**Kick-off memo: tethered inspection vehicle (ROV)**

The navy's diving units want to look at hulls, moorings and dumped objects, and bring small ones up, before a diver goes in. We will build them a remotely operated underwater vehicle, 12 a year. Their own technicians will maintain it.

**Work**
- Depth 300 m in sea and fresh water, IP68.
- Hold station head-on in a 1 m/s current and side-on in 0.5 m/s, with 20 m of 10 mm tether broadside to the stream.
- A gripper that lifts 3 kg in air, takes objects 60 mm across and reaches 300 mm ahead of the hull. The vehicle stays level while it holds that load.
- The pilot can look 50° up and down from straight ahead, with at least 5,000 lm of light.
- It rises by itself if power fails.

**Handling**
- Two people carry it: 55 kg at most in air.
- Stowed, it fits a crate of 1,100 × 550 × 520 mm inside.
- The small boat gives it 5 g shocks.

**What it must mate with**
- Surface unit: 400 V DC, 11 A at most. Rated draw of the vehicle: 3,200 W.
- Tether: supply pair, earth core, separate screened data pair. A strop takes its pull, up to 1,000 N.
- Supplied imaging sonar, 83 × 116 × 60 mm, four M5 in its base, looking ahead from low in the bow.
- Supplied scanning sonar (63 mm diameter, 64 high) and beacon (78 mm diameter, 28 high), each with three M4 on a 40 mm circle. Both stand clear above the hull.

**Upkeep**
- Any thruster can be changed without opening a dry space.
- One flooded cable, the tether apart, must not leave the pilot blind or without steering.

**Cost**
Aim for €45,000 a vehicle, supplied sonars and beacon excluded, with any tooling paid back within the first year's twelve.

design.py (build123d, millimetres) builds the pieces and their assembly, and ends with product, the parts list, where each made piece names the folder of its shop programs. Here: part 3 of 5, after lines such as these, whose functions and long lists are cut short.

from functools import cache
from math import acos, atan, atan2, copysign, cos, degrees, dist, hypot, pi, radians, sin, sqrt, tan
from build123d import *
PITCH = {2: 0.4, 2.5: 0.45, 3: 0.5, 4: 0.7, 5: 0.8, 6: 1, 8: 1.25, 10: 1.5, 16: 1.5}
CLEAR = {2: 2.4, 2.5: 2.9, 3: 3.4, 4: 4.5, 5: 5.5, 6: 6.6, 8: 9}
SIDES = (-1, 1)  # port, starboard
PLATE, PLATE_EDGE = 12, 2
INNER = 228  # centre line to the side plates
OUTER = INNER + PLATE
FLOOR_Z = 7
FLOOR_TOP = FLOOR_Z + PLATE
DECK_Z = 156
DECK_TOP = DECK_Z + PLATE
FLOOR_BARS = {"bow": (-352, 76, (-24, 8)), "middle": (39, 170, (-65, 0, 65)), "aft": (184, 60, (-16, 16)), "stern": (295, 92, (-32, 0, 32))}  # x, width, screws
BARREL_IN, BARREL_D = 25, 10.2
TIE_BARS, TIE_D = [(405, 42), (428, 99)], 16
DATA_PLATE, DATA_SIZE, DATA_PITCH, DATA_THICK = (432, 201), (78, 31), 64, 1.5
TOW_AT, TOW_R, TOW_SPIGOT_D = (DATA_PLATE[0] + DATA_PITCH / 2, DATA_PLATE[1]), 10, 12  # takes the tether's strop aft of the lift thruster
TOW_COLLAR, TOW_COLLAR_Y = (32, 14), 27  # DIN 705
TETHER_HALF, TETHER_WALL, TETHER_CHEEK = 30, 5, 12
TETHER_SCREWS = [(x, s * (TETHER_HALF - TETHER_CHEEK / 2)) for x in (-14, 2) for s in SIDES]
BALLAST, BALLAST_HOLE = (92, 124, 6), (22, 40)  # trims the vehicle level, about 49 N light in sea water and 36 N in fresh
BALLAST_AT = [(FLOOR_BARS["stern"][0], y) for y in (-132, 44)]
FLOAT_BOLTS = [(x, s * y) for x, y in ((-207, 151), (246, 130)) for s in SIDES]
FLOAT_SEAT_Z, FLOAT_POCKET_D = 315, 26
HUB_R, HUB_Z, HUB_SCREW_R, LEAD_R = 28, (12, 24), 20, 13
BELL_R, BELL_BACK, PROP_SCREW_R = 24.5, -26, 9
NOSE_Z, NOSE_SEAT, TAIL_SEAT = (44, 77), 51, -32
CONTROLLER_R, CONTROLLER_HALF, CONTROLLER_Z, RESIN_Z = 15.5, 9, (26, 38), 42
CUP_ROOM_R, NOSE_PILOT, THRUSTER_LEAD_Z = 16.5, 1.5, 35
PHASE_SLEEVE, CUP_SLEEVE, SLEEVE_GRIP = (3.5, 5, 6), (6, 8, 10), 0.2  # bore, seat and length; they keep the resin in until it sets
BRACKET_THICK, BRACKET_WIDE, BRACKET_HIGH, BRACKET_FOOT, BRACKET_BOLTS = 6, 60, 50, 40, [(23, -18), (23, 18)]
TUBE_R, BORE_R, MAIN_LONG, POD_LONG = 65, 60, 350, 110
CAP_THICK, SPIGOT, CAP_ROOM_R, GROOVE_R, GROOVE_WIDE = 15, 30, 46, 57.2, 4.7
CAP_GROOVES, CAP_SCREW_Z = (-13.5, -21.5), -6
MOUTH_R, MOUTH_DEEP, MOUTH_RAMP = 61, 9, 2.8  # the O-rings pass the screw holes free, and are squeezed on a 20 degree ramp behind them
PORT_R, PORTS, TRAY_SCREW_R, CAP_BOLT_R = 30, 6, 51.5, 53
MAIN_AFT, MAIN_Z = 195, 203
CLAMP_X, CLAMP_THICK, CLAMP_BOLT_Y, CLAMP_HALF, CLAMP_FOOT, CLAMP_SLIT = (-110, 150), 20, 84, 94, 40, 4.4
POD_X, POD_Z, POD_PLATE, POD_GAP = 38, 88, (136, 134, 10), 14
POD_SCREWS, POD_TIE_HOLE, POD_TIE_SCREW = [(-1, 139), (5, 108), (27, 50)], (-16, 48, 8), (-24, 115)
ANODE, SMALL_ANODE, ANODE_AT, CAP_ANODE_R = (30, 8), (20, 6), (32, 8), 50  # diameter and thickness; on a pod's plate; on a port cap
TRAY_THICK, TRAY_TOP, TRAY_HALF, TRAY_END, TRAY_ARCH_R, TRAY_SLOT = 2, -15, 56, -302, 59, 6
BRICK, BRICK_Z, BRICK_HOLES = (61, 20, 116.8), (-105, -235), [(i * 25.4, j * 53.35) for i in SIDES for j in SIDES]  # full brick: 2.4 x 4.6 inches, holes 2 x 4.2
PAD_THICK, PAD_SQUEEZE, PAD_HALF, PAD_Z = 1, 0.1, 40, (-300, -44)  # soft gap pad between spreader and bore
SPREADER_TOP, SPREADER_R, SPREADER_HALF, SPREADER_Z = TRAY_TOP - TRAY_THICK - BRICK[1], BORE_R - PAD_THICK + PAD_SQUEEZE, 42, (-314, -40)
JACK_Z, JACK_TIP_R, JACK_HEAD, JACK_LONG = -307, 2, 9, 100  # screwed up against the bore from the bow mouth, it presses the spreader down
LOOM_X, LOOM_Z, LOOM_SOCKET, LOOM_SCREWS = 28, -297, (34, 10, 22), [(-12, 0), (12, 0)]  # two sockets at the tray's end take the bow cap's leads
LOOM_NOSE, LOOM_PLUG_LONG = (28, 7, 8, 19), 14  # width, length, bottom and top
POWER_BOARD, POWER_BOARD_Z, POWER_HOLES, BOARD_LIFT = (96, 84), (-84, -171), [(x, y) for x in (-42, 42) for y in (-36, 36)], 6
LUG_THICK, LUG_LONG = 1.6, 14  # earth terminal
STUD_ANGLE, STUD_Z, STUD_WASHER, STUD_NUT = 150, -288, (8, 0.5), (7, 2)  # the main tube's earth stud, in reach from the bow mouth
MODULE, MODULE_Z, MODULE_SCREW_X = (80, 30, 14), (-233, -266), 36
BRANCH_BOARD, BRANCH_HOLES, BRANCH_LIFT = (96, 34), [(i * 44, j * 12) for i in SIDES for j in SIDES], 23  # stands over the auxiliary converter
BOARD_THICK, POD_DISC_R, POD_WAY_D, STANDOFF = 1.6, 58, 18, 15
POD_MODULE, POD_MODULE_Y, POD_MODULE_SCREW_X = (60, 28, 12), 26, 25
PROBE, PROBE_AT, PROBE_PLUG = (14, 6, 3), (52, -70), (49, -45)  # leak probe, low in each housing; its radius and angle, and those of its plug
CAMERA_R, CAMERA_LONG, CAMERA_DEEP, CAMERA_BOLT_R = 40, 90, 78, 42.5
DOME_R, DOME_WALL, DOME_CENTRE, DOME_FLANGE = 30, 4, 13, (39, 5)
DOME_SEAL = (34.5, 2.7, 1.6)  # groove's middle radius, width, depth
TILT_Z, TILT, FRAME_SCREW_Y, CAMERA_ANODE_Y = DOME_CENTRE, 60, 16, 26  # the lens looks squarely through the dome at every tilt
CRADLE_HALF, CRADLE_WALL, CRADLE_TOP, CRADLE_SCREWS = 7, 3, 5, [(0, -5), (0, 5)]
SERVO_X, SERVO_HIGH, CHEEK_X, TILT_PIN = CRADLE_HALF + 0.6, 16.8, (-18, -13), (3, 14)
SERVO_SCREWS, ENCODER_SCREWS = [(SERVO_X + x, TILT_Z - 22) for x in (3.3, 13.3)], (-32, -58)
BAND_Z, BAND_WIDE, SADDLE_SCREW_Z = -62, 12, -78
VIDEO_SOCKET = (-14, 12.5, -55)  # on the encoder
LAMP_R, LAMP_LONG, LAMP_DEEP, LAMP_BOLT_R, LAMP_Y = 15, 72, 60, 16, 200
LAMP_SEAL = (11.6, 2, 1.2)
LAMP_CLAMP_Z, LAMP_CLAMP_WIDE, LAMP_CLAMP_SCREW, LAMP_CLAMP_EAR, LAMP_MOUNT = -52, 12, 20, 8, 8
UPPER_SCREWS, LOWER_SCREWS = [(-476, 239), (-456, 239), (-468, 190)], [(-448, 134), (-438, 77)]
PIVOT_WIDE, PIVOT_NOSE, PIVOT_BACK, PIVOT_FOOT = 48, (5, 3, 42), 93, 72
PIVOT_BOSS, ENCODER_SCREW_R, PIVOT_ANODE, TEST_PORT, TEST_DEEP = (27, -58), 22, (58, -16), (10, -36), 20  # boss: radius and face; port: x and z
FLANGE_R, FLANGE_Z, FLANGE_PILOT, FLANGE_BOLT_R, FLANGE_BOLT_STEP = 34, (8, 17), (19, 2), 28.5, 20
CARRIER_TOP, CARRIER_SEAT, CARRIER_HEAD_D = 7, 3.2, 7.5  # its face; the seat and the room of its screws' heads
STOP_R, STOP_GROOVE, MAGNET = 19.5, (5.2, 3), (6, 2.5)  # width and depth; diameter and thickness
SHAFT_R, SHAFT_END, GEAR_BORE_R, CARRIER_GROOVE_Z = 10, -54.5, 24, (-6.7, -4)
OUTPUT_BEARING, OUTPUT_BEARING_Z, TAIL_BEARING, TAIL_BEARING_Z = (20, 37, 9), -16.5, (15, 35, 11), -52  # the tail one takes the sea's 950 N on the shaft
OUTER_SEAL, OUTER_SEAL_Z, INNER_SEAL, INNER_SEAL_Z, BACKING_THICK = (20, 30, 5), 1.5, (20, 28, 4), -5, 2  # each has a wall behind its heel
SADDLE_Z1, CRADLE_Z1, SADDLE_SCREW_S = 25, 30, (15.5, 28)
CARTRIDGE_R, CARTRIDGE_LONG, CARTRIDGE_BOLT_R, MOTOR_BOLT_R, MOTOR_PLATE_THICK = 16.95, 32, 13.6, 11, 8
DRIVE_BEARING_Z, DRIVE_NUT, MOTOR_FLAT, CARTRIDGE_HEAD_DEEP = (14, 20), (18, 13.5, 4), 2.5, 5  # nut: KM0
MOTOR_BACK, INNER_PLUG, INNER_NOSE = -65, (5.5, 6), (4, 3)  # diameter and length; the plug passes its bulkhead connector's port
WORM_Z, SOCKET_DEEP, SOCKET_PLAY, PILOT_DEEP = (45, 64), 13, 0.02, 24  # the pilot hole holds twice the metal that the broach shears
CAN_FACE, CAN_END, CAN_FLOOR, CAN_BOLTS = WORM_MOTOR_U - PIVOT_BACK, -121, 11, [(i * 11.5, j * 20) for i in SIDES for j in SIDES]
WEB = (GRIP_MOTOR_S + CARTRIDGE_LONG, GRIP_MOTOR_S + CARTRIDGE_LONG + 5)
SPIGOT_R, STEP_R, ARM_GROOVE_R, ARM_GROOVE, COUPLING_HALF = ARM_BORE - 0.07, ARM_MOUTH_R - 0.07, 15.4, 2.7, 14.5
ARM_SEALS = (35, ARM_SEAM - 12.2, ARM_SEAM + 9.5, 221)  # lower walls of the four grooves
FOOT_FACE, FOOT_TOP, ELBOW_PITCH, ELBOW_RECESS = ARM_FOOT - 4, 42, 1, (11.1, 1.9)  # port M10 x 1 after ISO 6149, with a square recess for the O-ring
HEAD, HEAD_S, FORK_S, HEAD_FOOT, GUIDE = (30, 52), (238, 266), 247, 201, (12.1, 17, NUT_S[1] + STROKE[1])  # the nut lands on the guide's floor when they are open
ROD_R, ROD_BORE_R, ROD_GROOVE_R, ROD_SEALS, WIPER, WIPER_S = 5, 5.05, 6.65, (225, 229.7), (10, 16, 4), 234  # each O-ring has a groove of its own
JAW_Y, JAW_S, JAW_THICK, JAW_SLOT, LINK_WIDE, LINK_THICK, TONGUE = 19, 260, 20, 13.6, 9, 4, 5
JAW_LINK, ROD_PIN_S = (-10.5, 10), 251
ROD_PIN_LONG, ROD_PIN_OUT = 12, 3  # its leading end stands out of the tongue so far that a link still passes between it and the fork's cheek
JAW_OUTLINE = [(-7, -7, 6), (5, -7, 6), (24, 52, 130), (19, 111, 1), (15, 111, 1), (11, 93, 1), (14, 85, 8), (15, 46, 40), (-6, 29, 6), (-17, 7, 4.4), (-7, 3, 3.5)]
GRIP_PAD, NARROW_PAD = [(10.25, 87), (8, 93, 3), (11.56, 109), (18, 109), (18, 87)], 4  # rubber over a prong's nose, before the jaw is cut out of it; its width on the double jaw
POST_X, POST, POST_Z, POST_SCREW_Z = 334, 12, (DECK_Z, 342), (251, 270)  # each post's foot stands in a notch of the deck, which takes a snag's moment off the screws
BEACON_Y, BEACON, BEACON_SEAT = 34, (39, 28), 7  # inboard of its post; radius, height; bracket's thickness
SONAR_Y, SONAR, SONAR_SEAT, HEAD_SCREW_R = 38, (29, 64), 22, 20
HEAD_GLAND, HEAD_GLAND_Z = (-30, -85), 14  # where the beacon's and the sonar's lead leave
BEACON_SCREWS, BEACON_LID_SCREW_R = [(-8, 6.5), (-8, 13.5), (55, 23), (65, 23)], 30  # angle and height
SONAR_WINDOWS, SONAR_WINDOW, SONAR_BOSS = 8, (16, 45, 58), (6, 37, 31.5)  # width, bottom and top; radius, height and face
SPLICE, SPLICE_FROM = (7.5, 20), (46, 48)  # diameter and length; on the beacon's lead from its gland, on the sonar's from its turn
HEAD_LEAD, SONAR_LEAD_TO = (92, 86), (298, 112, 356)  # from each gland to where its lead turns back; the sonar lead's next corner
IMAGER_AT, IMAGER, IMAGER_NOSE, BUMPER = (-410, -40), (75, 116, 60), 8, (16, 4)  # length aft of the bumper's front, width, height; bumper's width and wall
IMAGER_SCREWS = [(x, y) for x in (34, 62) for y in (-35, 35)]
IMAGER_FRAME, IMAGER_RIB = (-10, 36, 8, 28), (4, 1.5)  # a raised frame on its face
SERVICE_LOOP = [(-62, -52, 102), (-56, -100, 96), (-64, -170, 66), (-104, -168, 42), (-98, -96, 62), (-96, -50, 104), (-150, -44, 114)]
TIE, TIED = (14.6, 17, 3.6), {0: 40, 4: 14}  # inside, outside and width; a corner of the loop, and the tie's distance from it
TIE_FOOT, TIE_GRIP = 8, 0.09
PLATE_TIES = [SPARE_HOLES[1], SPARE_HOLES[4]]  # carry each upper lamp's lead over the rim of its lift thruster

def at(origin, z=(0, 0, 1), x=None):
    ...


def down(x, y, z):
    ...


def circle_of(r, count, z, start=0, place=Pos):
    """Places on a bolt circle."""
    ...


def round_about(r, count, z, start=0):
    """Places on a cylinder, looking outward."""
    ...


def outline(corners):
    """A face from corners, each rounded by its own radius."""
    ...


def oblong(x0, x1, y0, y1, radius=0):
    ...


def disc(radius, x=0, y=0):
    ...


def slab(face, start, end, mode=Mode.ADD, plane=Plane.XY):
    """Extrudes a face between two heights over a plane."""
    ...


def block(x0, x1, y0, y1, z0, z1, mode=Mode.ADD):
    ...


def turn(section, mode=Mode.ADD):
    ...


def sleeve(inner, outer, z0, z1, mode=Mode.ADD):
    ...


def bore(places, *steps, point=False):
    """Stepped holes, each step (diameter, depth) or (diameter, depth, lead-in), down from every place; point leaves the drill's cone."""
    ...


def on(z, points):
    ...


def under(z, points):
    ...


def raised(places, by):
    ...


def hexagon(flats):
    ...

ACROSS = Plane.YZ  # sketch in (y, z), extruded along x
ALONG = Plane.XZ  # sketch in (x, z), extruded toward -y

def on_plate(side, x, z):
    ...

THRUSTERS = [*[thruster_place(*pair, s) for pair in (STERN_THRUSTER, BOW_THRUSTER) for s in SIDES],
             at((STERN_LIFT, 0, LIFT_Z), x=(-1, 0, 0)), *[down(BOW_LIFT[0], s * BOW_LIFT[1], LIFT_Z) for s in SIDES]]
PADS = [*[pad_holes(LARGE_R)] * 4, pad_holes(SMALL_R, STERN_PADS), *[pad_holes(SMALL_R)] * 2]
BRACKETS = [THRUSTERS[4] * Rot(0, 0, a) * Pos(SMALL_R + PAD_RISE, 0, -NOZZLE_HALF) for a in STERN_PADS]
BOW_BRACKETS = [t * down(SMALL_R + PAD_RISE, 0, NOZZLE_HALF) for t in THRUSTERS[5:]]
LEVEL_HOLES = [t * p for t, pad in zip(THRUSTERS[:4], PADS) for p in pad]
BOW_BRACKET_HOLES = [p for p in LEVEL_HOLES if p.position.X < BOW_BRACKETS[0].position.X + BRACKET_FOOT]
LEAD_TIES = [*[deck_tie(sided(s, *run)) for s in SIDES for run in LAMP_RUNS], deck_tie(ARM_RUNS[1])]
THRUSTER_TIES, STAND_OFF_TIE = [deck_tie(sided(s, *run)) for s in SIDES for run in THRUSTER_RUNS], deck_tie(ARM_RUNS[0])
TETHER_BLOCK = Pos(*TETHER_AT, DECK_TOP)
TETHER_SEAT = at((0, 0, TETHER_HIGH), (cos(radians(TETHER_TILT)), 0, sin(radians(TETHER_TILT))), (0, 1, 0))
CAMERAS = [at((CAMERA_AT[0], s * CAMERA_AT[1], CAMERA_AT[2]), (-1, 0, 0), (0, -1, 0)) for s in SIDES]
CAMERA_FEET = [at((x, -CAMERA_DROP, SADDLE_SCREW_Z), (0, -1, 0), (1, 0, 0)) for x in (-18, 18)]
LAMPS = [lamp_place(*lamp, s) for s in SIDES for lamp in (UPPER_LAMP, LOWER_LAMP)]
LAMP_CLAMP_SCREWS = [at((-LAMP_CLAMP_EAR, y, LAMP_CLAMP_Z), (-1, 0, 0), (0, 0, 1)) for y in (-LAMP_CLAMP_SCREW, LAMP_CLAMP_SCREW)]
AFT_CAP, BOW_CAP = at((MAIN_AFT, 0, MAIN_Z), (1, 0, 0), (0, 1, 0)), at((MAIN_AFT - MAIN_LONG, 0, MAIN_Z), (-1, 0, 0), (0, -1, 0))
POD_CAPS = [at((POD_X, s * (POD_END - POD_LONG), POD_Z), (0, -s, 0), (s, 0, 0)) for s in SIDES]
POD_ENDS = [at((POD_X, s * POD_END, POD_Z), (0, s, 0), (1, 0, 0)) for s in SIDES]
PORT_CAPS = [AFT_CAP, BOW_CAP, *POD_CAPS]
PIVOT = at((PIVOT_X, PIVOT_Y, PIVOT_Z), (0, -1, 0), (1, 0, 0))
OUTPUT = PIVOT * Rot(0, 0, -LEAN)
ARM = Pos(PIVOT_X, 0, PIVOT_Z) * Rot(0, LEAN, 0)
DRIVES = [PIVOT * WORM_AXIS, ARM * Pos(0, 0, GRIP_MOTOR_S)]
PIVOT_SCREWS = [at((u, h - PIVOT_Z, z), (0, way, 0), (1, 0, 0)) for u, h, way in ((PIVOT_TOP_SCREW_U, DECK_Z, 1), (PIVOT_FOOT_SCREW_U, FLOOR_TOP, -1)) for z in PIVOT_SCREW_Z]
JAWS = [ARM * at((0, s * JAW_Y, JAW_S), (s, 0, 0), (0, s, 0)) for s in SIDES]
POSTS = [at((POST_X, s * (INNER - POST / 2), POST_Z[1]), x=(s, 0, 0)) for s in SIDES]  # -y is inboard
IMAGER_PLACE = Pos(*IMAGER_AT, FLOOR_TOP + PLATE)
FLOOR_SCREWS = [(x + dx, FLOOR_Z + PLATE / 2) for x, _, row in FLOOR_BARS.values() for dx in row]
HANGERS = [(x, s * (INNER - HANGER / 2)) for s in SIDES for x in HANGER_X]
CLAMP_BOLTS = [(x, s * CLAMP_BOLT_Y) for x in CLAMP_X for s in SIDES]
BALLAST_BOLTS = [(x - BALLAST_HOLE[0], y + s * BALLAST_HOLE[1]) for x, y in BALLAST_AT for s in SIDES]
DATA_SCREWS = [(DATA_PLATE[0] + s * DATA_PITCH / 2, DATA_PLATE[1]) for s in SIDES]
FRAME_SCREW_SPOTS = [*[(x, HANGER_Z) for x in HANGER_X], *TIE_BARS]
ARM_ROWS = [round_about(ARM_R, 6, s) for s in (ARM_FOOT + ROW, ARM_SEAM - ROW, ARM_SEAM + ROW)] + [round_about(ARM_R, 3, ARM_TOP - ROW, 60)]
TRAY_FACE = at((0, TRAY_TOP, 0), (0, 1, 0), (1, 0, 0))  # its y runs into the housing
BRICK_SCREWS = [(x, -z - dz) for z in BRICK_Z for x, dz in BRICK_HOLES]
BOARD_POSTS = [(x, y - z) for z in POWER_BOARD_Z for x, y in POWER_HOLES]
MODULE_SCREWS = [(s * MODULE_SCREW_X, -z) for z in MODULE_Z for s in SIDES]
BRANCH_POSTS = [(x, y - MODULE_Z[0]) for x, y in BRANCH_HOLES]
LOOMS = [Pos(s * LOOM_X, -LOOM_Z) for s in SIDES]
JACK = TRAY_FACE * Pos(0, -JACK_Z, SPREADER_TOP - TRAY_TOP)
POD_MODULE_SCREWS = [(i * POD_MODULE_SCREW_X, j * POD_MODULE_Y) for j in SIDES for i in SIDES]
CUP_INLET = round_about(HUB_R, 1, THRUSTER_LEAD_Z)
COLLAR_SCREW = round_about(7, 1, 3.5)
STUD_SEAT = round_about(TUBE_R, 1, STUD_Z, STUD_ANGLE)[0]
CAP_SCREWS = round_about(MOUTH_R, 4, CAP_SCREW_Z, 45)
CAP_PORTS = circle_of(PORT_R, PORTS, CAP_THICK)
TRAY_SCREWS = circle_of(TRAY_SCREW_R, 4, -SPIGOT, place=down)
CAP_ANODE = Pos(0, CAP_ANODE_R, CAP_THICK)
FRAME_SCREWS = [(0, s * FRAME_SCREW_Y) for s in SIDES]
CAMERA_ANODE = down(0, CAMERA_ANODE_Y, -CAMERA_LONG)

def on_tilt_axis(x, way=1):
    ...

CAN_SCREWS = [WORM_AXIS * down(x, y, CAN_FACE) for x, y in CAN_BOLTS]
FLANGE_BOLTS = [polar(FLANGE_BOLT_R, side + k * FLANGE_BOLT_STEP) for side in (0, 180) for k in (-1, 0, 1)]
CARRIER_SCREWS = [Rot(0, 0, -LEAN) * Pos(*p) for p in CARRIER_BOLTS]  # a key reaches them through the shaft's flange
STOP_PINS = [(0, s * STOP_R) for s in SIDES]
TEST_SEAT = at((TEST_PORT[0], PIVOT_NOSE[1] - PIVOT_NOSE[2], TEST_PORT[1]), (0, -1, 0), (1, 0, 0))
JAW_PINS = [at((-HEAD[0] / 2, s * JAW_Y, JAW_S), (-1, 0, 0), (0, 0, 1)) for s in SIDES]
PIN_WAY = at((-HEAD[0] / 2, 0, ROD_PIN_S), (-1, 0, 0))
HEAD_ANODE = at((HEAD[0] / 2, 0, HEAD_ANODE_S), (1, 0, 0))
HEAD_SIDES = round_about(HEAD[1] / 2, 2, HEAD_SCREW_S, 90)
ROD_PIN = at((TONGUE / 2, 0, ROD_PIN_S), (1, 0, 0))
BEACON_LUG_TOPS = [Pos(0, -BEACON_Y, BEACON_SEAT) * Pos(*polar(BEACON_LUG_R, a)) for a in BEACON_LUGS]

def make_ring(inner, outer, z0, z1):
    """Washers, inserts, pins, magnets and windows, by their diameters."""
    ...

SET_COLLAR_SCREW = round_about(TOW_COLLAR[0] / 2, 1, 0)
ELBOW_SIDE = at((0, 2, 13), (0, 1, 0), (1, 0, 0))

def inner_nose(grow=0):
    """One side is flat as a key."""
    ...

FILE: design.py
@cache
def make_port_fitting(m, high, way=0):
    """Vent plugs, the pressure sensor and cable penetrators: a hexagon on a threaded stem."""
    with BuildPart() as fitting:
        slab(hexagon(m + 6), 0, 6)
        turn([(0, -10), (m / 2, -10, 0.8), (m / 2, 3), (m / 2 + 1.5, 3), (m / 2 + 1.5, high, 1.5), (0, high)])
        if way:
            bore([Pos(0, 0, high)], (way, high + 10))
    return fitting.part


def make_test_plug():
    with BuildPart() as plug:
        slab(hexagon(8), 0, 3)
        turn([(0, -8), (2.5, -8, 0.5), (2.5, 13, 0.8), (0, 13)])
    return plug.part


@cache
def make_stator():
    with BuildPart() as stator:
        sleeve(8, 20, -16, 2)
        for k in range(12):
            slab(oblong(-0.8, 0.8, -17, 3), 13, 21, Mode.SUBTRACT, ACROSS.rotated((0, 0, 15 + 30 * k)))
    return stator.part


@cache
def make_rotor():
    """Magnet bell and shaft; the shaft has a flat for the collar's screw."""
    with BuildPart() as rotor:
        turn([(0, BELL_BACK), (BELL_R, BELL_BACK, 0.5), (BELL_R, 3), (20.5, 3), (20.5, BELL_BACK + 4), (3, BELL_BACK + 4), (3, 21, 0.4), (0, 21)])
        block(2.5, 4, -3, 3, 14, 21, Mode.SUBTRACT)
        bore(circle_of(PROP_SCREW_R, 2, BELL_BACK, place=down), (3, 4))
    return rotor.part


def controller_shape():
    """Its power stage lies on the cup's floor, and its board reaches over the motor's cores."""
    r, (low, high) = CONTROLLER_R, CONTROLLER_Z
    return [(disc(r) & oblong(-CONTROLLER_HALF, CONTROLLER_HALF, -r - 1, r + 1), low, high), (disc(r) & oblong(-r - 1, CONTROLLER_HALF, -r - 1, r + 1), high, high + BOARD_THICK)]


@cache
def make_thruster_controller():
    layers = controller_shape()
    with BuildPart() as controller:
        for layer in layers:
            slab(*layer)
    return controller.part


@cache
def make_potting_resin():
    """As it sets round the controller, its soldered joints and the ends of the leads."""
    layers, (cores, seat, long) = controller_shape(), PHASE_SLEEVE
    with BuildPart() as resin:
        sleeve(0, CUP_ROOM_R, CONTROLLER_Z[0], RESIN_Z)
        for layer in layers:
            slab(*layer, Mode.SUBTRACT)
        bore([down(-LEAD_R, 0, HUB_Z[1])], (seat + SLEEVE_GRIP, long), (cores, CONTROLLER_Z[1] - HUB_Z[1]))
        bore(CUP_INLET, (CUP_SLEEVE[0], HUB_R - CONTROLLER_HALF))
    return resin.part


def make_lead_sleeve(inside, seat, long):
    return make_ring(inside, seat + SLEEVE_GRIP, -long, 0)


@cache
def make_gear_motor():
    with BuildPart() as motor:
        turn([(3.05, 2), (8, 2), (8, 0), (14, 0), (14, -27), (13.8, -27), (13.8, MOTOR_BACK, 1), (0, MOTOR_BACK), (0, -4), (3.05, -4)])
        slab(inner_nose(), MOTOR_BACK, MOTOR_BACK + INNER_NOSE[1], Mode.SUBTRACT)
        bore(circle_of(MOTOR_BOLT_R, 4, 0, 45), (3, 5))
    return motor.part


@cache
def make_gear_motor_shaft():
    with BuildPart() as shaft:
        sleeve(0, 3, -4, 16)
        block(MOTOR_FLAT, 4, -3, 3, 3, 16, Mode.SUBTRACT)
    return shaft.part


def make_pitch_encoder():
    with BuildPart() as encoder:
        turn([(0, 0), (ENCODER_SCREW_R + 4, 0), (ENCODER_SCREW_R + 4, 4), (12, 4), (12, 10, 1), (0, 10)])
        bore(circle_of(ENCODER_SCREW_R, 2, 4, 90), (CLEAR[3], 4))
    return encoder.part


@cache
def make_converter():
    with BuildPart() as brick:
        slab(oblong(-BRICK[0] / 2, BRICK[0] / 2, -BRICK[2] / 2, BRICK[2] / 2, 3), -BRICK[1], 0)
        bore(on(0, BRICK_HOLES), (CLEAR[3], BRICK[1]))
    return brick.part


@cache
def make_module(size, screw_x):
    """A potted module with two tapped holes in its base."""
    long, wide, high = size
    with BuildPart() as module:
        slab(oblong(-long / 2, long / 2, -wide / 2, wide / 2, 2), 0, high - 4)
        block(-long / 2 + 8, long / 2 - 8, -wide / 2 + 2, 0, high - 4, high)
        bore(circle_of(screw_x, 2, 0, place=down), (3, 6))
    return module.part


def make_gap_pad():
    with BuildPart() as pad:
        sleeve(SPREADER_R, SPREADER_R + PAD_THICK, *PAD_Z)
        block(-PAD_HALF, PAD_HALF, -TUBE_R, 0, *PAD_Z, Mode.INTERSECT)
    return pad.part


def make_jack_screw():
    """A levelling foot, used upside down: z = 0 is the crown of its pad."""
    with BuildPart() as jack:
        turn([(0, 0), (JACK_TIP_R, 0), (8, -1.2), (8, -5), (3, -5), (3, -JACK_HEAD - JACK_LONG, 0.6), (0, -JACK_HEAD - JACK_LONG)])
        slab(hexagon(10), -JACK_HEAD, -5)
    return jack.part


def loom_nose(grow=0):
    """One corner is cut off as a key."""
    wide, _, low, high = LOOM_NOSE
    right, top = wide / 2 + grow, high + grow
    return outline([(-right, low - grow), (right, low - grow), (right, top - 3), (right - 3, top), (-right, top)])


@cache
def make_loom_socket():
    wide, long, high = LOOM_SOCKET
    with BuildPart() as socket:
        slab(oblong(-wide / 2, wide / 2, -long / 2, long / 2, 1.5), 0, high)
        slab(loom_nose(), -long / 2, LOOM_NOSE[1] - long / 2, Mode.SUBTRACT, ALONG)
        bore(under(0, LOOM_SCREWS), (3, 6))
    return socket.part


@cache
def make_loom_plug():
    wide, long, high = LOOM_SOCKET
    with BuildPart() as plug:
        slab(oblong(-wide / 2, wide / 2, long / 2, long / 2 + LOOM_PLUG_LONG, 1.5), 4, high)
        slab(loom_nose(0.01), -long / 2, LOOM_NOSE[1] - long / 2, plane=ALONG)
    return plug.part


@cache
def make_leak_probe():
    long, wide, thick = PROBE
    with BuildPart() as probe:
        slab(oblong(-wide / 2, wide / 2, -long / 2, long / 2, 1), 0, thick)
    return probe.part


@cache
def make_dome():
    inside = DOME_R - DOME_WALL
    with BuildPart() as dome:
        with BuildSketch(Plane.XZ):
            with BuildLine():
                Polyline((inside, DOME_CENTRE), (inside, 0), (DOME_FLANGE[0], 0), DOME_FLANGE, (DOME_R, DOME_FLANGE[1]), (DOME_R, DOME_CENTRE))
                CenterArc((0, DOME_CENTRE), DOME_R, 0, 90)
                CenterArc((0, DOME_CENTRE), inside, 0, 90)
                Line((0, DOME_CENTRE + inside), (0, DOME_CENTRE + DOME_R))
            make_face()
        revolve(axis=Axis.Z)
    return dome.part


@cache
def make_camera_module():
    with BuildPart() as camera:
        slab(oblong(-CRADLE_HALF, CRADLE_HALF, -CRADLE_HALF, CRADLE_HALF, 1.5), CRADLE_TOP, 12)
        turn([(0, 11), (4, 11), (4, 16), (5, 16), (5, 21, 0.6), (3.5, 21), (0, 20.4)])
        bore(under(CRADLE_TOP, CRADLE_SCREWS), (2, 5))
    return camera.part


@cache
def make_servo():
    with BuildPart() as servo:
        block(SERVO_X, SERVO_X + SERVO_HIGH, -4, 4, TILT_Z - 18, TILT_Z + 5.5)
        block(SERVO_X, SERVO_X + SERVO_HIGH, -4, -2.2, TILT_Z - 26, TILT_Z - 18)
        bore([at((x, -2.2, z), (0, 1, 0)) for x, z in SERVO_SCREWS], (2.4, 1.8))
        bore([on_tilt_axis(SERVO_X, -1)], (4.1, 4))
    return servo.part


@cache
def make_servo_output():
    with BuildPart() as spline:
        slab(hexagon(3.5), CRADLE_HALF - CRADLE_WALL + 0.1, CRADLE_HALF, plane=ACROSS)
        slab(disc(2.02), CRADLE_HALF, SERVO_X + 4, plane=ACROSS)
    return spline.part


VIDEO_SEAT = at(VIDEO_SOCKET, (1, 0, 0), (0, 0, 1))


@cache
def make_video_encoder():
    with BuildPart() as board:
        block(-19.6, -18, -16, 16, ENCODER_SCREWS[1] - 4, ENCODER_SCREWS[0] + 4)
        block(-23, -19.6, -9, 9, ENCODER_SCREWS[1] + 4, ENCODER_SCREWS[0] - 4)
        slab(disc(3.2), CHEEK_X[0] - VIDEO_SOCKET[0], 0, plane=Plane(VIDEO_SEAT))
        slab(inner_nose(), -INNER_NOSE[1], 0, Mode.SUBTRACT, Plane(VIDEO_SEAT))
        bore([at((-19.6, 0, z), (-1, 0, 0)) for z in ENCODER_SCREWS], (2.4, 1.6))
    return board.part


@cache
def make_band():
    """A worm-drive band round the camera and the saddle's bridge."""
    def loop(grow):
        with BuildSketch(mode=Mode.PRIVATE) as sketch:
            with BuildLine():
                edge, r, bridge = degrees(acos(25 / (CAMERA_R + 3))), CAMERA_R + grow, CAMERA_R + 3 + grow
                leave = edge - degrees(acos(r / bridge))
                over, below = CenterArc((0, 0), r, -leave, 180 + 2 * leave), CenterArc((0, 0), bridge, 180 + edge, 180 - 2 * edge)
                Line(over @ 1, below @ 0)
                Line(below @ 1, over @ 0)
            make_face()
        return sketch.sketch
    with BuildPart() as band:
        slab(loop(0.8), -BAND_WIDE / 2, BAND_WIDE / 2)
        slab(oblong(-10, 10, CAMERA_R - 2, CAMERA_R + 7, 2), -4, 4)
        slab(loop(0), -BAND_WIDE / 2, BAND_WIDE / 2, Mode.SUBTRACT)
    return band.part


@cache
def make_led_engine():
    with BuildPart() as engine:
        turn([(0, -45), (7.5, -45), (7.5, -9), (9.45, -9), (9.45, -0.5), (8.5, -0.5), (4, -5), (0, -4)])
    return engine.part


def head_gland(angle):
    return round_about(0, 1, HEAD_GLAND_Z, angle)[0]


BEACON_CASE_SCREWS = [*[round_about(BEACON[0], 1, z, a)[0] for a, z in BEACON_SCREWS], *circle_of(BEACON_LID_SCREW_R, 4, BEACON[1] - 1.7, 45)]
SONAR_CASE_SCREWS = [*round_about(SONAR_BOSS[2], 4, SONAR_BOSS[1], 5), *round_about(SONAR[0], 4, 4, -10)]


def acoustic_head(section, r, gland):
    turn(section)
    bore(circle_of(HEAD_SCREW_R, 3, 0, 30, down), (4, 8))
    slab(disc(6), 10, r + 9, plane=Plane(head_gland(gland)))


def make_beacon():
    r, high = BEACON
    with BuildPart() as head:
        acoustic_head([(0, 0), (r, 0, 1), (r, 17), (r - 1, 17), (r - 1, 19), (r, 19), (r, high, 1.5), (0, high)], r, HEAD_GLAND[0])
        bore(circle_of(BEACON_LID_SCREW_R, 4, high, 45), (6.2, 1.7))
        bore(BEACON_CASE_SCREWS, (3, 6.5))
    return head.part


def make_scanning_sonar():
    (r, high), (wide, low, top), (boss, boss_z, face) = SONAR, SONAR_WINDOW, SONAR_BOSS
    with BuildPart() as head:
        acoustic_head([(0, 0), (r, 0, 1), (r, 26), (r + 1.5, 28), (r + 1.5, 38), (r - 1, 39), (r - 1, 42), (r + 0.5, 43), (r + 0.5, high, 3), (0, high)], r, HEAD_GLAND[1])
        for k in range(SONAR_WINDOWS):
            slab(oblong(-wide / 2, wide / 2, low, top, 3), r - 2, r + 2, Mode.SUBTRACT, ACROSS.rotated((0, 0, 35 + k * 360 / SONAR_WINDOWS)))
        for place in round_about(0, 4, boss_z, 5):
            slab(disc(boss), r - 4, face, plane=Plane(place))
        bore(SONAR_CASE_SCREWS, (3, 6.5))
    return head.part


@cache
def make_cable_tie():
    inside, outside, wide = TIE
    with BuildPart() as tie:
        sleeve(inside / 2, outside / 2, -wide / 2, wide / 2)
        block(inside / 2 + 0.5, inside / 2 + 5, -3, 3, -3, 3)
    return tie.part


@cache
def make_push_tie(d, high):
    """A fir-tree foot, and an eye along x that is pulled tight on a lead of diameter d."""
    foot = (CLEAR[4] + TIE_GRIP) / 2
    with BuildPart() as tie:
        turn([(0, -TIE_FOOT), (foot, -TIE_FOOT, 0.8), (foot, 0), (4.5, 0), (4.5, 1.5, 0.5), (3, 1.5), (3, high - d / 2 - 0.5), (0, high - d / 2 - 0.5)])
        slab(disc(d / 2 + 1.2, 0, high), -TIE[2] / 2, TIE[2] / 2, plane=ACROSS)
        slab(disc(d / 2, 0, high), -TIE[2] / 2, TIE[2] / 2, Mode.SUBTRACT, ACROSS)
    return tie.part


def imager_section(grow=0):
    _, wide, high = IMAGER
    return oblong(-wide / 2 - grow, wide / 2 + grow, -grow, high + grow, 20 + grow)

def make_imaging_sonar():
    (long, _, high), (y0, y1, z0, z1), (rib, rise) = IMAGER, IMAGER_FRAME, IMAGER_RIB
    with BuildPart() as sonar:
        slab(imager_section(), -IMAGER_NOSE, long, plane=ACROSS)
        fillet(sonar.faces().sort_by(Axis.X)[0].edges(), 7)
        slab(oblong(y0, y1, z0, z1, 2) - oblong(y0 + rib, y1 - rib, z0 + rib, z1 - rib, 1), -IMAGER_NOSE - rise, -IMAGER_NOSE, plane=ACROSS)
        slab(disc(6, 20, high / 2), long, long + 14, plane=ACROSS)
        bore(under(0, IMAGER_SCREWS), (5, 8))
    return sonar.part


@cache
def make_grip_pad(wide):
    """A rubber strip as it lies on the jaw, drawn about the jaw's pin."""
    with BuildPart() as pad:
        slab(outline(GRIP_PAD) - outline(JAW_OUTLINE), -wide / 2, wide / 2)
    return pad.part


def make_sonar_bumper():
    wide, wall = BUMPER
    with BuildPart() as bumper:
        slab(imager_section(wall), 0, wide, plane=ACROSS)
        slab(imager_section(-0.3), 0, wide, Mode.SUBTRACT, ACROSS)
    return bumper.part


# ---------------------------------------------------------------- where every copy stands

def each(units, places):
    return [u * p for u in units for p in places]


def flipped(places, by=0):
    return [p * down(0, 0, by) for p in places]


def on_pod_plate(side, x, z):
    return on_plate(side, x, z) * Pos(0, 0, -PLATE - POD_GAP)


def link_place(side):
    reach, rise = JAW_Y + JAW_LINK[0], JAW_S + JAW_LINK[1] - ROD_PIN_S
    return ARM * at((side * (TONGUE / 2 + 0.1), 0, ROD_PIN_S), (side, 0, 0), (0, side * reach, rise))


def along(start, end, far):
    run = Vector(end) - Vector(start)
    return at(Vector(start) + run.normalized() * far, run)


ALL_CAPS = [*PORT_CAPS, *POD_ENDS]
PORTS_AT = each(PORT_CAPS, CAP_PORTS)
DEPTH_PORT = 3
CONNECTORS = [*PORTS_AT[:DEPTH_PORT], *PORTS_AT[DEPTH_PORT + 1:], *flipped(CAMERAS, -CAMERA_LONG), DRIVES[0] * down(0, 0, CAN_END)]
ELBOW = ARM * down(0, 0, FOOT_FACE)
INNER_PLUGS = [*flipped(DRIVES, MOTOR_BACK), *each(CAMERAS, [VIDEO_SEAT])]
TRAY = AFT_CAP * TRAY_FACE
POD_INSIDE = raised(POD_CAPS, -SPIGOT - STANDOFF)
POD_BOARDS = flipped(POD_CAPS, -SPIGOT - 2 * STANDOFF - TRAY_THICK)
POD_PLATES = [at((POD_X, s * (INNER - POD_GAP - POD_PLATE[2] / 2) + POD_PLATE[2] / 2, POD_Z), (0, -1, 0), (1, 0, 0)) for s in SIDES]
ANODES = [*[on_pod_plate(s, POD_X + ANODE_AT[0], POD_Z + ANODE_AT[1]) for s in SIDES], *each(PORT_CAPS, [CAP_ANODE]), PIVOT * down(*PIVOT_ANODE, -PIVOT_WIDE)]
SMALL_ANODES = [*each(CAMERAS, [CAMERA_ANODE]), ARM * HEAD_ANODE]
LAMP_MOUNTS = [at((0, s * (INNER - LAMP_MOUNT / 2) + LAMP_MOUNT / 2, 0), (0, -1, 0), (1, 0, 0)) for s in SIDES]
TOW_COLLARS = [at((TOW_AT[0], s * TOW_COLLAR_Y, TOW_AT[1]), (0, -1, 0), (1, 0, 0)) for s in SIDES]
BRACKET_FEET = each(BRACKETS, under(-PLATE, BRACKET_BOLTS))
STUD_INSIDE = AFT_CAP * STUD_SEAT * down(0, 0, sqrt(BORE_R ** 2 - STUD_WASHER[0] ** 2 / 4) - TUBE_R)
EARTH_LUGS = [AFT_CAP * TRAY_SCREWS[3] * Rot(0, 0, -55), BOW_CAP * TRAY_SCREWS[0] * Rot(0, 0, -115),  # the tether's and the bow cap's; then both ends of the tube's wire
              AFT_CAP * TRAY_SCREWS[3] * Pos(0, 0, LUG_THICK) * Rot(0, 0, -125), STUD_INSIDE * Pos(0, 0, STUD_WASHER[1] + STUD_NUT[1]) * Rot(0, 0, 180)]
TETHER_SOCKET, TETHER_FEET = TETHER_BLOCK * TETHER_SEAT, each([TETHER_BLOCK], under(0, TETHER_SCREWS))
LOOM_PLACES = each([TRAY], LOOMS)
PROBES = [*each(POD_INSIDE, [Rot(0, 0, PROBE_AT[1]) * Pos(PROBE_AT[0], 0)]), AFT_CAP * Rot(0, 0, 180 - PROBE_AT[1]) * down(PROBE_AT[0], 0, -SPIGOT)]
FLOOR_SEATS = [on_plate(s, *p) for s in SIDES for p in FLOOR_SCREWS]
THRUSTER_SEATS = raised([p for p in LEVEL_HOLES if p not in BOW_BRACKET_HOLES], PLATE)
SADDLE_SEATS, PIVOT_SEATS = raised(each(CAMERAS, CAMERA_FEET), PLATE), raised(each([PIVOT], PIVOT_SCREWS), PLATE)
CRADLES = raised(CAMERAS, TILT_Z)
CARTRIDGE_SCREWS = circle_of(CARTRIDGE_BOLT_R, 4, 0)
HEADS = [POSTS[0] * Pos(0, -BEACON_Y, BEACON_SEAT), POSTS[1] * Pos(0, -SONAR_Y, SONAR_SEAT)]
HEAD_GLANDS = [head * head_gland(angle) * Pos(0, 0, size[0] + 9) for head, angle, size in zip(HEADS, HEAD_GLAND, (BEACON, SONAR))]
HEAD_TURNS = [(gland * Pos(0, 0, far)).position for gland, far in zip(HEAD_GLANDS, HEAD_LEAD)]
SPLICES = [HEAD_GLANDS[0] * Pos(0, 0, SPLICE_FROM[0]), along(HEAD_TURNS[1], SONAR_LEAD_TO, SPLICE_FROM[1])]
TIES = {corner: along(*SERVICE_LOOP[corner:corner + 2], far) for corner, far in TIED.items()}
PLATE_RUN = Vector(PLATE_TIES[1][0] - PLATE_TIES[0][0], 0, PLATE_TIES[1][1] - PLATE_TIES[0][1]).normalized()
SIDE_TIES = [at((x, s * INNER, z), (0, -s, 0), PLATE_RUN) for s in SIDES for x, z in PLATE_TIES]
POST_SEATS = [on_plate(s, POST_X, z) for s in SIDES for z in POST_SCREW_Z]

AT = {
    "Side plate": [at((0, y, 0), (0, -1, 0), (1, 0, 0)) for y in (-INNER, OUTER)],
    **{name: [Pos(FLOOR_BARS[key][0], 0, FLOOR_Z)] for name, key in (("Bow floor bar", "bow"), ("Middle floor", "middle"), ("Aft floor bar", "aft"), ("Stern floor bar", "stern"))},
    "Barrel nut": [at((x, s * (INNER - BARREL_IN), FLOOR_TOP), x=(0, 1, 0)) for s in SIDES for x, _ in FLOOR_SCREWS],
    "Floor washer": FLOOR_SEATS, "Floor screw": raised(FLOOR_SEATS, 1.6),
    "Deck": [Pos(0, 0, DECK_Z)],
    "Deck hanger": on(DECK_TOP, HANGERS),
    "Deck washer": [*under(DECK_Z, HANGERS), *BRACKET_FEET, *under(DECK_Z, CLAMP_BOLTS)],
    "Hanger foot screw": under(DECK_Z - 1.6, HANGERS),
    "Frame screw": [on_plate(s, *p) for s in SIDES for p in FRAME_SCREW_SPOTS],
    "Screw sleeve": [on_plate(s, *p) for s in SIDES for p in (*FRAME_SCREW_SPOTS, *POD_SCREWS)],
    "Tie bar": [at((x, 0, z), (0, 1, 0)) for x, z in TIE_BARS],
    "Data plate": [on_plate(-1, *DATA_PLATE)],
    "Data plate screw": raised([on_plate(-1, *DATA_SCREWS[0])], DATA_THICK), "Data plate nut": flipped([on_plate(-1, *DATA_SCREWS[0])], -PLATE),
    "Tow bar screw": raised([on_plate(-1, *TOW_AT)], DATA_THICK),
    "Tow bar": [at((TOW_AT[0], 0, TOW_AT[1]), (0, -1, 0), (1, 0, 0))],
    "Tow collar": TOW_COLLARS, "Tow collar screw": each(TOW_COLLARS, SET_COLLAR_SCREW),
    "Tether block": [TETHER_BLOCK], "Tether block insert": TETHER_FEET,
    "Tether block washer": raised(TETHER_FEET, PLATE), "Tether block screw": raised(TETHER_FEET, PLATE + 1),
    "Tether socket": [TETHER_SOCKET], "Tether dummy plug": [TETHER_SOCKET], "Tether socket nut": flipped([TETHER_SOCKET], -TETHER_WALL),
    "Ballast": [*on(FLOOR_TOP, BALLAST_AT), *[p * Rot(0, 0, 180) for p in on(FLOOR_Z - BALLAST[2], BALLAST_AT)]],
    "Ballast washer": on(FLOOR_TOP + BALLAST[2], BALLAST_BOLTS),
    "Ballast screw": on(FLOOR_TOP + BALLAST[2] + 1, BALLAST_BOLTS),
    "Float": [Pos()],
    "Float pillar": on(DECK_TOP, FLOAT_BOLTS),
    "Float washer": [*on(FLOAT_SEAT_Z, FLOAT_BOLTS), *under(DECK_Z, FLOAT_BOLTS)],
    "Float bolt": on(FLOAT_SEAT_Z + 2, FLOAT_BOLTS),
    "Pillar screw": under(DECK_Z - 2, FLOAT_BOLTS),

    "Nozzle": THRUSTERS[:4], "Guarded nozzle": THRUSTERS[4:5], "Small nozzle": THRUSTERS[5:],
    "Right propeller": THRUSTERS[0:4:2], "Left propeller": THRUSTERS[1:4:2], "Small left propeller": THRUSTERS[5:6], "Small right propeller": THRUSTERS[4::2],
    **dict.fromkeys(("Motor base", "Thruster stator", "Thruster rotor", "Thruster controller", "Potting resin", "Controller cup", "Nose cone"), THRUSTERS),
    "Nozzle insert": [t * p for t, pad in zip(THRUSTERS, PADS) for p in pad],
    "Thruster bush": each(THRUSTERS, [Pos(0, 0, HUB_Z[0]), down(0, 0, BELL_BACK + 5)]),
    "Lead sleeve": each(THRUSTERS, [Pos(LEAD_R, 0, HUB_Z[0]), down(-LEAD_R, 0, HUB_Z[1])]), "Cup sleeve": raised(each(THRUSTERS, CUP_INLET), -1),
    "Shaft collar": raised(THRUSTERS, HUB_Z[0] + 1.1),
    "Collar screw": raised(each(raised(THRUSTERS, HUB_Z[0] + 1.1), COLLAR_SCREW), -0.5),
    "Propeller screw": each(THRUSTERS, circle_of(PROP_SCREW_R, 2, TAIL_SEAT, place=down)),
    "Nose screw": each(THRUSTERS, circle_of(HUB_SCREW_R, 2, NOSE_SEAT, 90)),
    "Thruster washer": THRUSTER_SEATS, "Thruster screw": raised(THRUSTER_SEATS, 1),
    "Thruster bracket": BRACKETS, "Port bow bracket": BOW_BRACKETS[:1], "Starboard bow bracket": BOW_BRACKETS[1:],
    "Bow bracket screw": raised(BOW_BRACKET_HOLES, PLATE + BRACKET_THICK),
    "Bracket screw": raised([t * p for t, pad in zip(THRUSTERS[4:], PADS[4:]) for p in pad], BRACKET_THICK),
    "Bracket bolt": each(BRACKETS, on(BRACKET_THICK, BRACKET_BOLTS)),
    "Bracket nut": raised(BRACKET_FEET, 1.6),

    "Main tube": [AFT_CAP], "Pod tube": POD_CAPS, "Port cap": PORT_CAPS, "Blank cap": POD_ENDS,
    "Cap O-ring": each(ALL_CAPS, [Pos(0, 0, z - GROOVE_WIDE / 2) for z in CAP_GROOVES]),
    "Cap screw": raised(each(ALL_CAPS, CAP_SCREWS), TUBE_R - MOUTH_R),
    "Socket": CONNECTORS, "Plug": [*CONNECTORS, ELBOW * ELBOW_SIDE],
    "Tether gland": raised(PORT_CAPS[:1], CAP_THICK),
    "Vent plug": raised(PORT_CAPS[1:], CAP_THICK),
    "Depth sensor": [PORTS_AT[DEPTH_PORT]],
    "Housing clamp": [at((x - CLAMP_THICK / 2, 0, MAIN_Z), (1, 0, 0), (0, 1, 0)) for x in CLAMP_X],
    "Clamp washer": on(DECK_TOP + CLAMP_FOOT, CLAMP_BOLTS),
    "Clamp bolt": on(DECK_TOP + CLAMP_FOOT + 1.6, CLAMP_BOLTS),
    "Clamp nut": under(DECK_Z - 1.6, CLAMP_BOLTS),
    "Pod plate": POD_PLATES,
    "Pod plate screw": each(POD_ENDS, circle_of(CAP_BOLT_R, 6, CAP_THICK + POD_PLATE[2])),
    "Pod spacer": raised([on_plate(s, *p) for s in SIDES for p in POD_SCREWS], -PLATE - POD_GAP),
    "Pod screw": [on_plate(s, *p) for s in SIDES for p in POD_SCREWS],
    "Pod tie screw": [on_pod_plate(s, *POD_TIE_SCREW) for s in SIDES],
    "Anode": ANODES, "Anode screw": raised(ANODES, ANODE[1]),
    "Small anode": SMALL_ANODES, "Small anode screw": raised(SMALL_ANODES, SMALL_ANODE[1]),

    **dict.fromkeys(("Power tray", "Heat spreader", "Gap pad"), [AFT_CAP]),
    "Jack screw": raised([AFT_CAP * JACK], sqrt(BORE_R ** 2 - JACK_TIP_R ** 2) - SPREADER_TOP), "Jack nut": [AFT_CAP * JACK],
    "Loom socket": LOOM_PLACES, "Loom plug": LOOM_PLACES, "Loom socket screw": each(LOOM_PLACES, under(-TRAY_THICK, LOOM_SCREWS)),
    "Tray screw": raised(each([AFT_CAP], TRAY_SCREWS[:3]), TRAY_THICK),
    "Earth terminal": EARTH_LUGS, "Earth screw": raised([EARTH_LUGS[2], EARTH_LUGS[1]], LUG_THICK),
    "Earth stud": [AFT_CAP * STUD_SEAT], "Earth washer": [STUD_INSIDE], "Earth stud nut": raised([STUD_INSIDE], STUD_WASHER[1]), "Earth lock nut": raised(EARTH_LUGS[3:], LUG_THICK),
    "Converter": [TRAY * Pos(0, -z, -TRAY_THICK) for z in BRICK_Z],
    "Converter screw": each([TRAY], on(0, BRICK_SCREWS)),
    "Board standoff": each([TRAY], on(-TRAY_THICK, BOARD_POSTS)),
    "Power board": [TRAY * Pos(0, -z, BOARD_LIFT) for z in POWER_BOARD_Z],
    "Power board screw": each([TRAY], on(BOARD_LIFT + BOARD_THICK, BOARD_POSTS)),
    "Branch standoff": each([TRAY], on(-TRAY_THICK, BRANCH_POSTS)), "Branch board": [TRAY * Pos(0, -MODULE_Z[0], BRANCH_LIFT)],
    "Branch board screw": each([TRAY], on(BRANCH_LIFT + BOARD_THICK, BRANCH_POSTS)),
    "Auxiliary converter": [TRAY * Pos(0, -MODULE_Z[0])], "Tether modem": [TRAY * Pos(0, -MODULE_Z[1])],
    "Module screw": [*each([TRAY], under(-TRAY_THICK, MODULE_SCREWS)), *each(POD_INSIDE, under(-TRAY_THICK, POD_MODULE_SCREWS))],
    "Pod standoff": each(POD_CAPS, [*TRAY_SCREWS, *raised(TRAY_SCREWS, STANDOFF + TRAY_THICK)]),
    "Pod tray": raised(POD_INSIDE, -TRAY_THICK), "Pod board": POD_BOARDS, "Leak probe": PROBES,
    "Pod board screw": each(POD_BOARDS, circle_of(TRAY_SCREW_R, 4, BOARD_THICK)),
    "Arm driver": [POD_INSIDE[0] * Pos(0, s * POD_MODULE_Y) for s in SIDES],
    "Computer": [POD_INSIDE[1] * Pos(0, -POD_MODULE_Y)], "Inertial unit": [POD_INSIDE[1] * Pos(0, POD_MODULE_Y)],

    **dict.fromkeys(("Camera body", "Camera bezel", "Dome", "Camera frame", "Tilt servo", "Video encoder", "Camera saddle"), CAMERAS),
    **dict.fromkeys(("Camera cradle", "Camera module", "Tilt servo output"), CRADLES),
    "Dome O-ring": raised(CAMERAS, -DOME_SEAL[2] / 2),
    "Dome screw": each(CAMERAS, circle_of(CAMERA_BOLT_R, 6, 9, 30)),
    "Camera frame screw": each(CAMERAS, on(4 - CAMERA_DEEP, FRAME_SCREWS)),
    "Camera module screw": each(CRADLES, under(CRADLE_TOP - 2, CRADLE_SCREWS)),
    "Tilt pin": each(CAMERAS, [on_tilt_axis(CRADLE_WALL - CRADLE_HALF, -1)]),
    "Tapping screw": each(CAMERAS, [*[at((x, -2.2, z), (0, 1, 0)) for x, z in SERVO_SCREWS], *[at((-19.6, 0, z), (-1, 0, 0)) for z in ENCODER_SCREWS]]),
    "Camera band": raised(CAMERAS, BAND_Z),
    "Saddle insert": each(CAMERAS, CAMERA_FEET), "Camera saddle washer": SADDLE_SEATS, "Camera saddle screw": raised(SADDLE_SEATS, 1),

    **dict.fromkeys(("Lamp body", "Lamp bezel", "Lamp window", "LED engine", "Lamp collar"), LAMPS),
    "Lamp O-ring": raised(LAMPS, -LAMP_SEAL[2] / 2),
    "Lamp bezel screw": each(LAMPS, circle_of(LAMP_BOLT_R, 6, 7)),
    "Lamp penetrator": flipped(LAMPS, -LAMP_LONG),
    "Lamp clamp screw": each(LAMPS, LAMP_CLAMP_SCREWS),
    "Upper lamp mount": LAMP_MOUNTS, "Lower lamp mount": LAMP_MOUNTS,
    "Lamp mount screw": [on_plate(s, *p) for s in SIDES for p in (*UPPER_SCREWS, *LOWER_SCREWS)],

    **dict.fromkeys(("Pitch housing", "Seal carrier", "Backing ring"), [PIVOT]),
    **dict.fromkeys(("Pitch shaft", "Worm wheel", "Tolerance ring", "Arm saddle"), [OUTPUT]),
    "Carrier O-ring": raised([PIVOT], sum(CARRIER_GROOVE_Z) / 2),
    "Carrier screw": raised(each([PIVOT], CARRIER_SCREWS), CARRIER_SEAT),
    "Outer shaft seal": raised([PIVOT], OUTER_SEAL_Z), "Inner shaft seal": raised([PIVOT], INNER_SEAL_Z),
    **dict.fromkeys(("Output bearing outer", "Output bearing inner"), raised([PIVOT], OUTPUT_BEARING_Z)),
    **dict.fromkeys(("Tail bearing outer", "Tail bearing inner"), raised([PIVOT], TAIL_BEARING_Z)),
    "Shaft circlip": raised([OUTPUT], TAIL_BEARING_Z - 1),
    "Encoder magnet": raised([PIVOT], SHAFT_END), "Pitch encoder": flipped([PIVOT], PIVOT_BOSS[1]),
    "Encoder screw": each([PIVOT], circle_of(ENCODER_SCREW_R, 2, PIVOT_BOSS[1] - 4, 90, down)),
    "Test plug": [PIVOT * TEST_SEAT],
    "Stop pin": each([OUTPUT], on(CARRIER_TOP - STOP_GROOVE[1] + 0.5, STOP_PINS)),
    "Flange screw": each([OUTPUT], on(SADDLE_Z1, FLANGE_BOLTS)),
    "Arm saddle screw": each([OUTPUT], under(FLANGE_Z[1], [(0, s) for s in SADDLE_SCREW_S])),
    "Pitch housing washer": PIVOT_SEATS, "Pitch housing screw": raised(PIVOT_SEATS, 1.2),
    "Worm": DRIVES[:1], "Lead screw": DRIVES[1:], "Motor can": DRIVES[:1],
    "Worm bush": [DRIVES[0] * down(0, 0, WORM_Z[1] + 1.2)],
    "Can O-ring": [DRIVES[0] * Pos(0, 0, CAN_FACE + 5.35)],
    "Can screw": raised(each([PIVOT], CAN_SCREWS), 6),
    **dict.fromkeys(("Gear motor", "Gear motor shaft", "Motor plate", "Bearing carrier", "Bearing spacer"), DRIVES),
    "Gear motor screw": each(DRIVES, circle_of(MOTOR_BOLT_R, 4, MOTOR_PLATE_THICK, 45)),
    **dict.fromkeys(("Drive bearing outer", "Drive bearing inner"), each(DRIVES, [Pos(0, 0, z) for z in DRIVE_BEARING_Z])),
    "Drive nut": raised(DRIVES, DRIVE_BEARING_Z[0] - DRIVE_NUT[2]),
    "Worm cartridge screw": raised(each(DRIVES[:1], CARTRIDGE_SCREWS), CARTRIDGE_LONG - CARTRIDGE_HEAD_DEEP),
    "Grip cartridge screw": raised(each([ARM], CARTRIDGE_SCREWS), WEB[1]),

    **dict.fromkeys(("Lower tube", "Upper tube", "Foot plug", "Tube coupling", "Gripper head", "Push rod"), [ARM]),
    "Arm O-ring": [ARM * Pos(0, 0, s + ARM_GROOVE / 2) for s in ARM_SEALS],
    "Tube screw": each([ARM], [p for row in ARM_ROWS for p in row]),
    "Elbow socket": [ELBOW], "Elbow nut": [ELBOW], "Elbow O-ring": raised([ELBOW], -ELBOW_RECESS[1] / 2), "Inner plug": INNER_PLUGS,
    "Rod seal": [ARM * Pos(0, 0, s + ARM_GROOVE / 2) for s in ROD_SEALS], "Rod wiper": [ARM * Pos(0, 0, WIPER_S)],
    "Pin plug": [ARM * PIN_WAY], "Gripper head screw": each([ARM], HEAD_SIDES),
    "Single jaw": JAWS[:1], "Double jaw": JAWS[1:],
    "Wide grip pad": JAWS[:1], "Narrow grip pad": each(JAWS[1:], [Pos(0, 0, s * (JAW_THICK - NARROW_PAD) / 2) for s in SIDES]),
    "Jaw link": [link_place(s) for s in SIDES],
    "Rod pin": [ARM * ROD_PIN * Pos(0, 0, -TONGUE - ROD_PIN_OUT)],
    "Link pin": each(JAWS, [Pos(*JAW_LINK, -JAW_THICK / 2)]),
    "Jaw pin": each([ARM], JAW_PINS), "Jaw pin nut": flipped(each([ARM], JAW_PINS), -HEAD[0]),

    "Beacon post": POSTS[:1], "Sonar post": POSTS[1:], "Post screw": POST_SEATS, "Post sleeve": POST_SEATS,
    "Beacon bracket": POSTS[:1], "Sonar bracket": POSTS[1:], "Post top screw": [p * Pos(0, 0, top) for p, top in zip(POSTS, (BEACON_SEAT, SONAR_SEAT))],
    "Beacon": HEADS[:1], "Scanning sonar": HEADS[1:],
    "Head screw": each(raised(HEADS, -BEACON_SEAT), circle_of(HEAD_SCREW_R, 3, 0, 30, down)),
    "Case screw": [*each(HEADS[:1], BEACON_CASE_SCREWS), *each(HEADS[1:], SONAR_CASE_SCREWS)], "Lug screw": each(POSTS[:1], BEACON_LUG_TOPS),
    "Cable splice": SPLICES, "Cable tie": list(TIES.values()),

    "Lead tie": [*LEAD_TIES, *SIDE_TIES], "Thruster lead tie": THRUSTER_TIES, "Stand-off tie": [STAND_OFF_TIE],
    **dict.fromkeys(("Imager block", "Imaging sonar", "Sonar bumper"), [IMAGER_PLACE]),
    "Imager screw": each([IMAGER_PLACE], under(-2 * PLATE, IMAGER_SCREWS)),
}


# ---------------------------------------------------------------- the product's words

HDPE, FOAM, BOARD = ("HDPE", "black plastic"), ("foam", "#f4560f paint"), ("FR4", "green")
BLACK, BARE = ("aluminium 6061-T6", "black anodised"), ("aluminium 6061-T6", "aluminium")
SHEET, HARDENED = ("aluminium 5052-H32", "aluminium"), ("case-hardening steel 16MnCr5", "steel")
STAINLESS, COATED, GREY = (("stainless steel 316", finish) for finish in ("stainless", "black paint", "#55565a paint"))
BRONZE = ("phosphor bronze", "bronze")
NYLON, BLUE_NYLON = ("PA12", "black plastic"), ("PA12", "#3f7fb8 plastic")
THRUSTER_MOTOR = "flooded brushless outrunner motor 4018, 48 V 400 W, 3400 rpm, 1 N m, potted stator and rotor with shaft"
GEAR_MOTOR = "brushless planetary gear motor 28 mm, 24 V 35 W, 64 to 1, 100 rpm, 2.5 N m, Hall sensors, keyed socket in its back"
ELBOW_CONNECTOR = "wet-mate elbow bulkhead connector, 8 poles, keyed, on an adjustable stud M10 x 1 with lock nut and back-up washer"
SERVO = "digital metal-gear servo 8 mm, 7.4 V, 0.3 N m"
ANGULAR_BEARING = "angular contact ball bearing 7900, 10 x 22 x 6"
BALL_BEARING = "deep groove ball bearing 6904, 20 x 37 x 9"


def made(folder, material, finish, threads=()):
    return {"folder": folder, "material": material, "finish": finish, **({"threads": threads} if threads else {})}


def strong_pin(size):
    """A dowel that yields at 1000 MPa and bears sea water."""
    return {"bought": "ISO2338 " + size, "material": "stainless steel 17-4PH", "finish": "stainless"}


def a4(size):
    """Every screw that has no lock nut takes thread-locking compound; on HDPE with no sleeve it is only snugged, to 15 MPa under its head or washer."""
    return {"bought": size, "material": "stainless steel 316", "finish": "stainless"}


def o_ring(size):
    return {"bought": "ORING " + size, "material": "rubber NBR"}


def unit(name, material, finish, grams, threads=()):
    return {"bought": name, "material": material, "finish": finish, "grams": grams, **({"threads": threads} if threads else {})}


def thread(male, m, start, end, pitch=None):
    return {"male": male, "d": m, "pitch": pitch or PITCH[m], "from": list(start), "to": list(end)}


def tapped(m, places, depth):
    return [thread(False, m, spot(p), spot(p, z=-depth)) for p in places]


def module(name, grams, screw_x):
    return unit(name, "aluminium and FR4", "dark grey plastic", grams, tapped(3, circle_of(screw_x, 2, 0, place=down), 6))


def spot(place, x=0, y=0, z=0):
    return [round(v, 3) for v in (place * Pos(x, y, z)).position]


def way(place, x=0, y=0, z=1):
    return [round(v, 6) for v in (place * Pos(x, y, z)).position - place.position]


def of(name, k=None, count=1):
    """Names of a piece's copies: all of them, or the k-th of count equal shares."""
    total = len(AT[name])
    return [f"{name}-{i + 1}" for i in (range(total) if k is None else range(k * total // count, (k + 1) * total // count))]


def some(name, *numbers):
    return [f"{name}-{n}" for n in numbers]


def place_of(copy):
    name, _, number = copy.rpartition("-")
    return AT[name][int(number) - 1]


def put(copies, local=(0, 0, 1), travel=40, **more):
    """Steps that bring copies in from a direction of their own frames; those that come the same way share a step."""
    steps = {}
    for copy in copies:
        steps.setdefault(tuple(round(v, 4) + 0.0 for v in way(place_of(copy), *local)), []).append(copy)
    return [{"put": names, "from": list(direction), "travel": travel, **more} for direction, names in steps.items()]


def bring(copies, direction, travel, **more):
    return [{"put": copies, "from": direction, "travel": travel, **more}]


def reach(copies, *moves):
    return [{"put": copies, "path": list(moves)}]


def group(name, *steps):
    return [{"group": name, "steps": [s for part in steps for s in part]}]


def first(copy):
    return [{"put": [copy]}]


def stretched(copies):
    return [{"put": copies, "in_place": "opened"}]


BACK = (0, 0, -1)
PROPELLERS = ["Right propeller-1", "Left propeller-1", "Right propeller-2", "Left propeller-2", "Small right propeller-1", "Small left propeller-1", "Small right propeller-2"]
NOZZLES = [*of("Nozzle"), *of("Guarded nozzle"), *of("Small nozzle")]
PAD_NUMBERS = [[0], [1], [2], [3], [4, 5], [6], [7]]  # the last four pads have brackets
BRACKET_NAMES = [*of("Thruster bracket"), "Port bow bracket-1", "Starboard bow bracket-1"]
THRUSTER_NAMES = ["port stern", "starboard stern", "port bow", "starboard bow", "stern lift", "port lift", "starboard lift"]
SIDE_NAMES = ["port", "starboard"]


def inserts(k):
    return [c for n in PAD_NUMBERS[k] for c in of("Nozzle insert", n, 8)]


def anode_steps(name, number):
    return put([f"{name}-{number}"], travel=20) + put([f"{name} screw-{number}"], travel=25)


def thruster_steps(k):
    """The motor's cores are threaded through hub and cup as these go on, and are soldered at the cup's open mouth before the resin is poured."""
    mine = lambda name: of(name, k, 7)
    brackets = [put([BRACKET_NAMES[n - 4]], (1, 0, 0)) + put(of("Bracket screw", n - 4, 4)) for n in PAD_NUMBERS[k] if n >= 4]
    return group(f"thruster {k + 1}", first(NOZZLES[k]), put(inserts(k)),
                 group(f"motor {k + 1}", first(*mine("Motor base")), put(mine("Thruster bush")), put(mine("Lead sleeve")[:1]), put(mine("Thruster stator"), BACK), put(mine("Thruster rotor"), BACK, 60),
                       put(mine("Shaft collar")), put(mine("Collar screw"))),
                 bring([f"@motor {k + 1}"], way(THRUSTERS[k], *BACK), 70), group(f"cup {k + 1}", first(*mine("Controller cup")), put(mine("Lead sleeve")[1:]), put(mine("Cup sleeve"))),
                 bring([f"@cup {k + 1}"], way(THRUSTERS[k]), 40), put(mine("Thruster controller")), [{"put": mine("Potting resin"), "in_place": "poured"}],
                 put(mine("Nose cone")), put(mine("Nose screw"), travel=80), put([PROPELLERS[k]], BACK, 70), put(mine("Propeller screw")), *brackets)
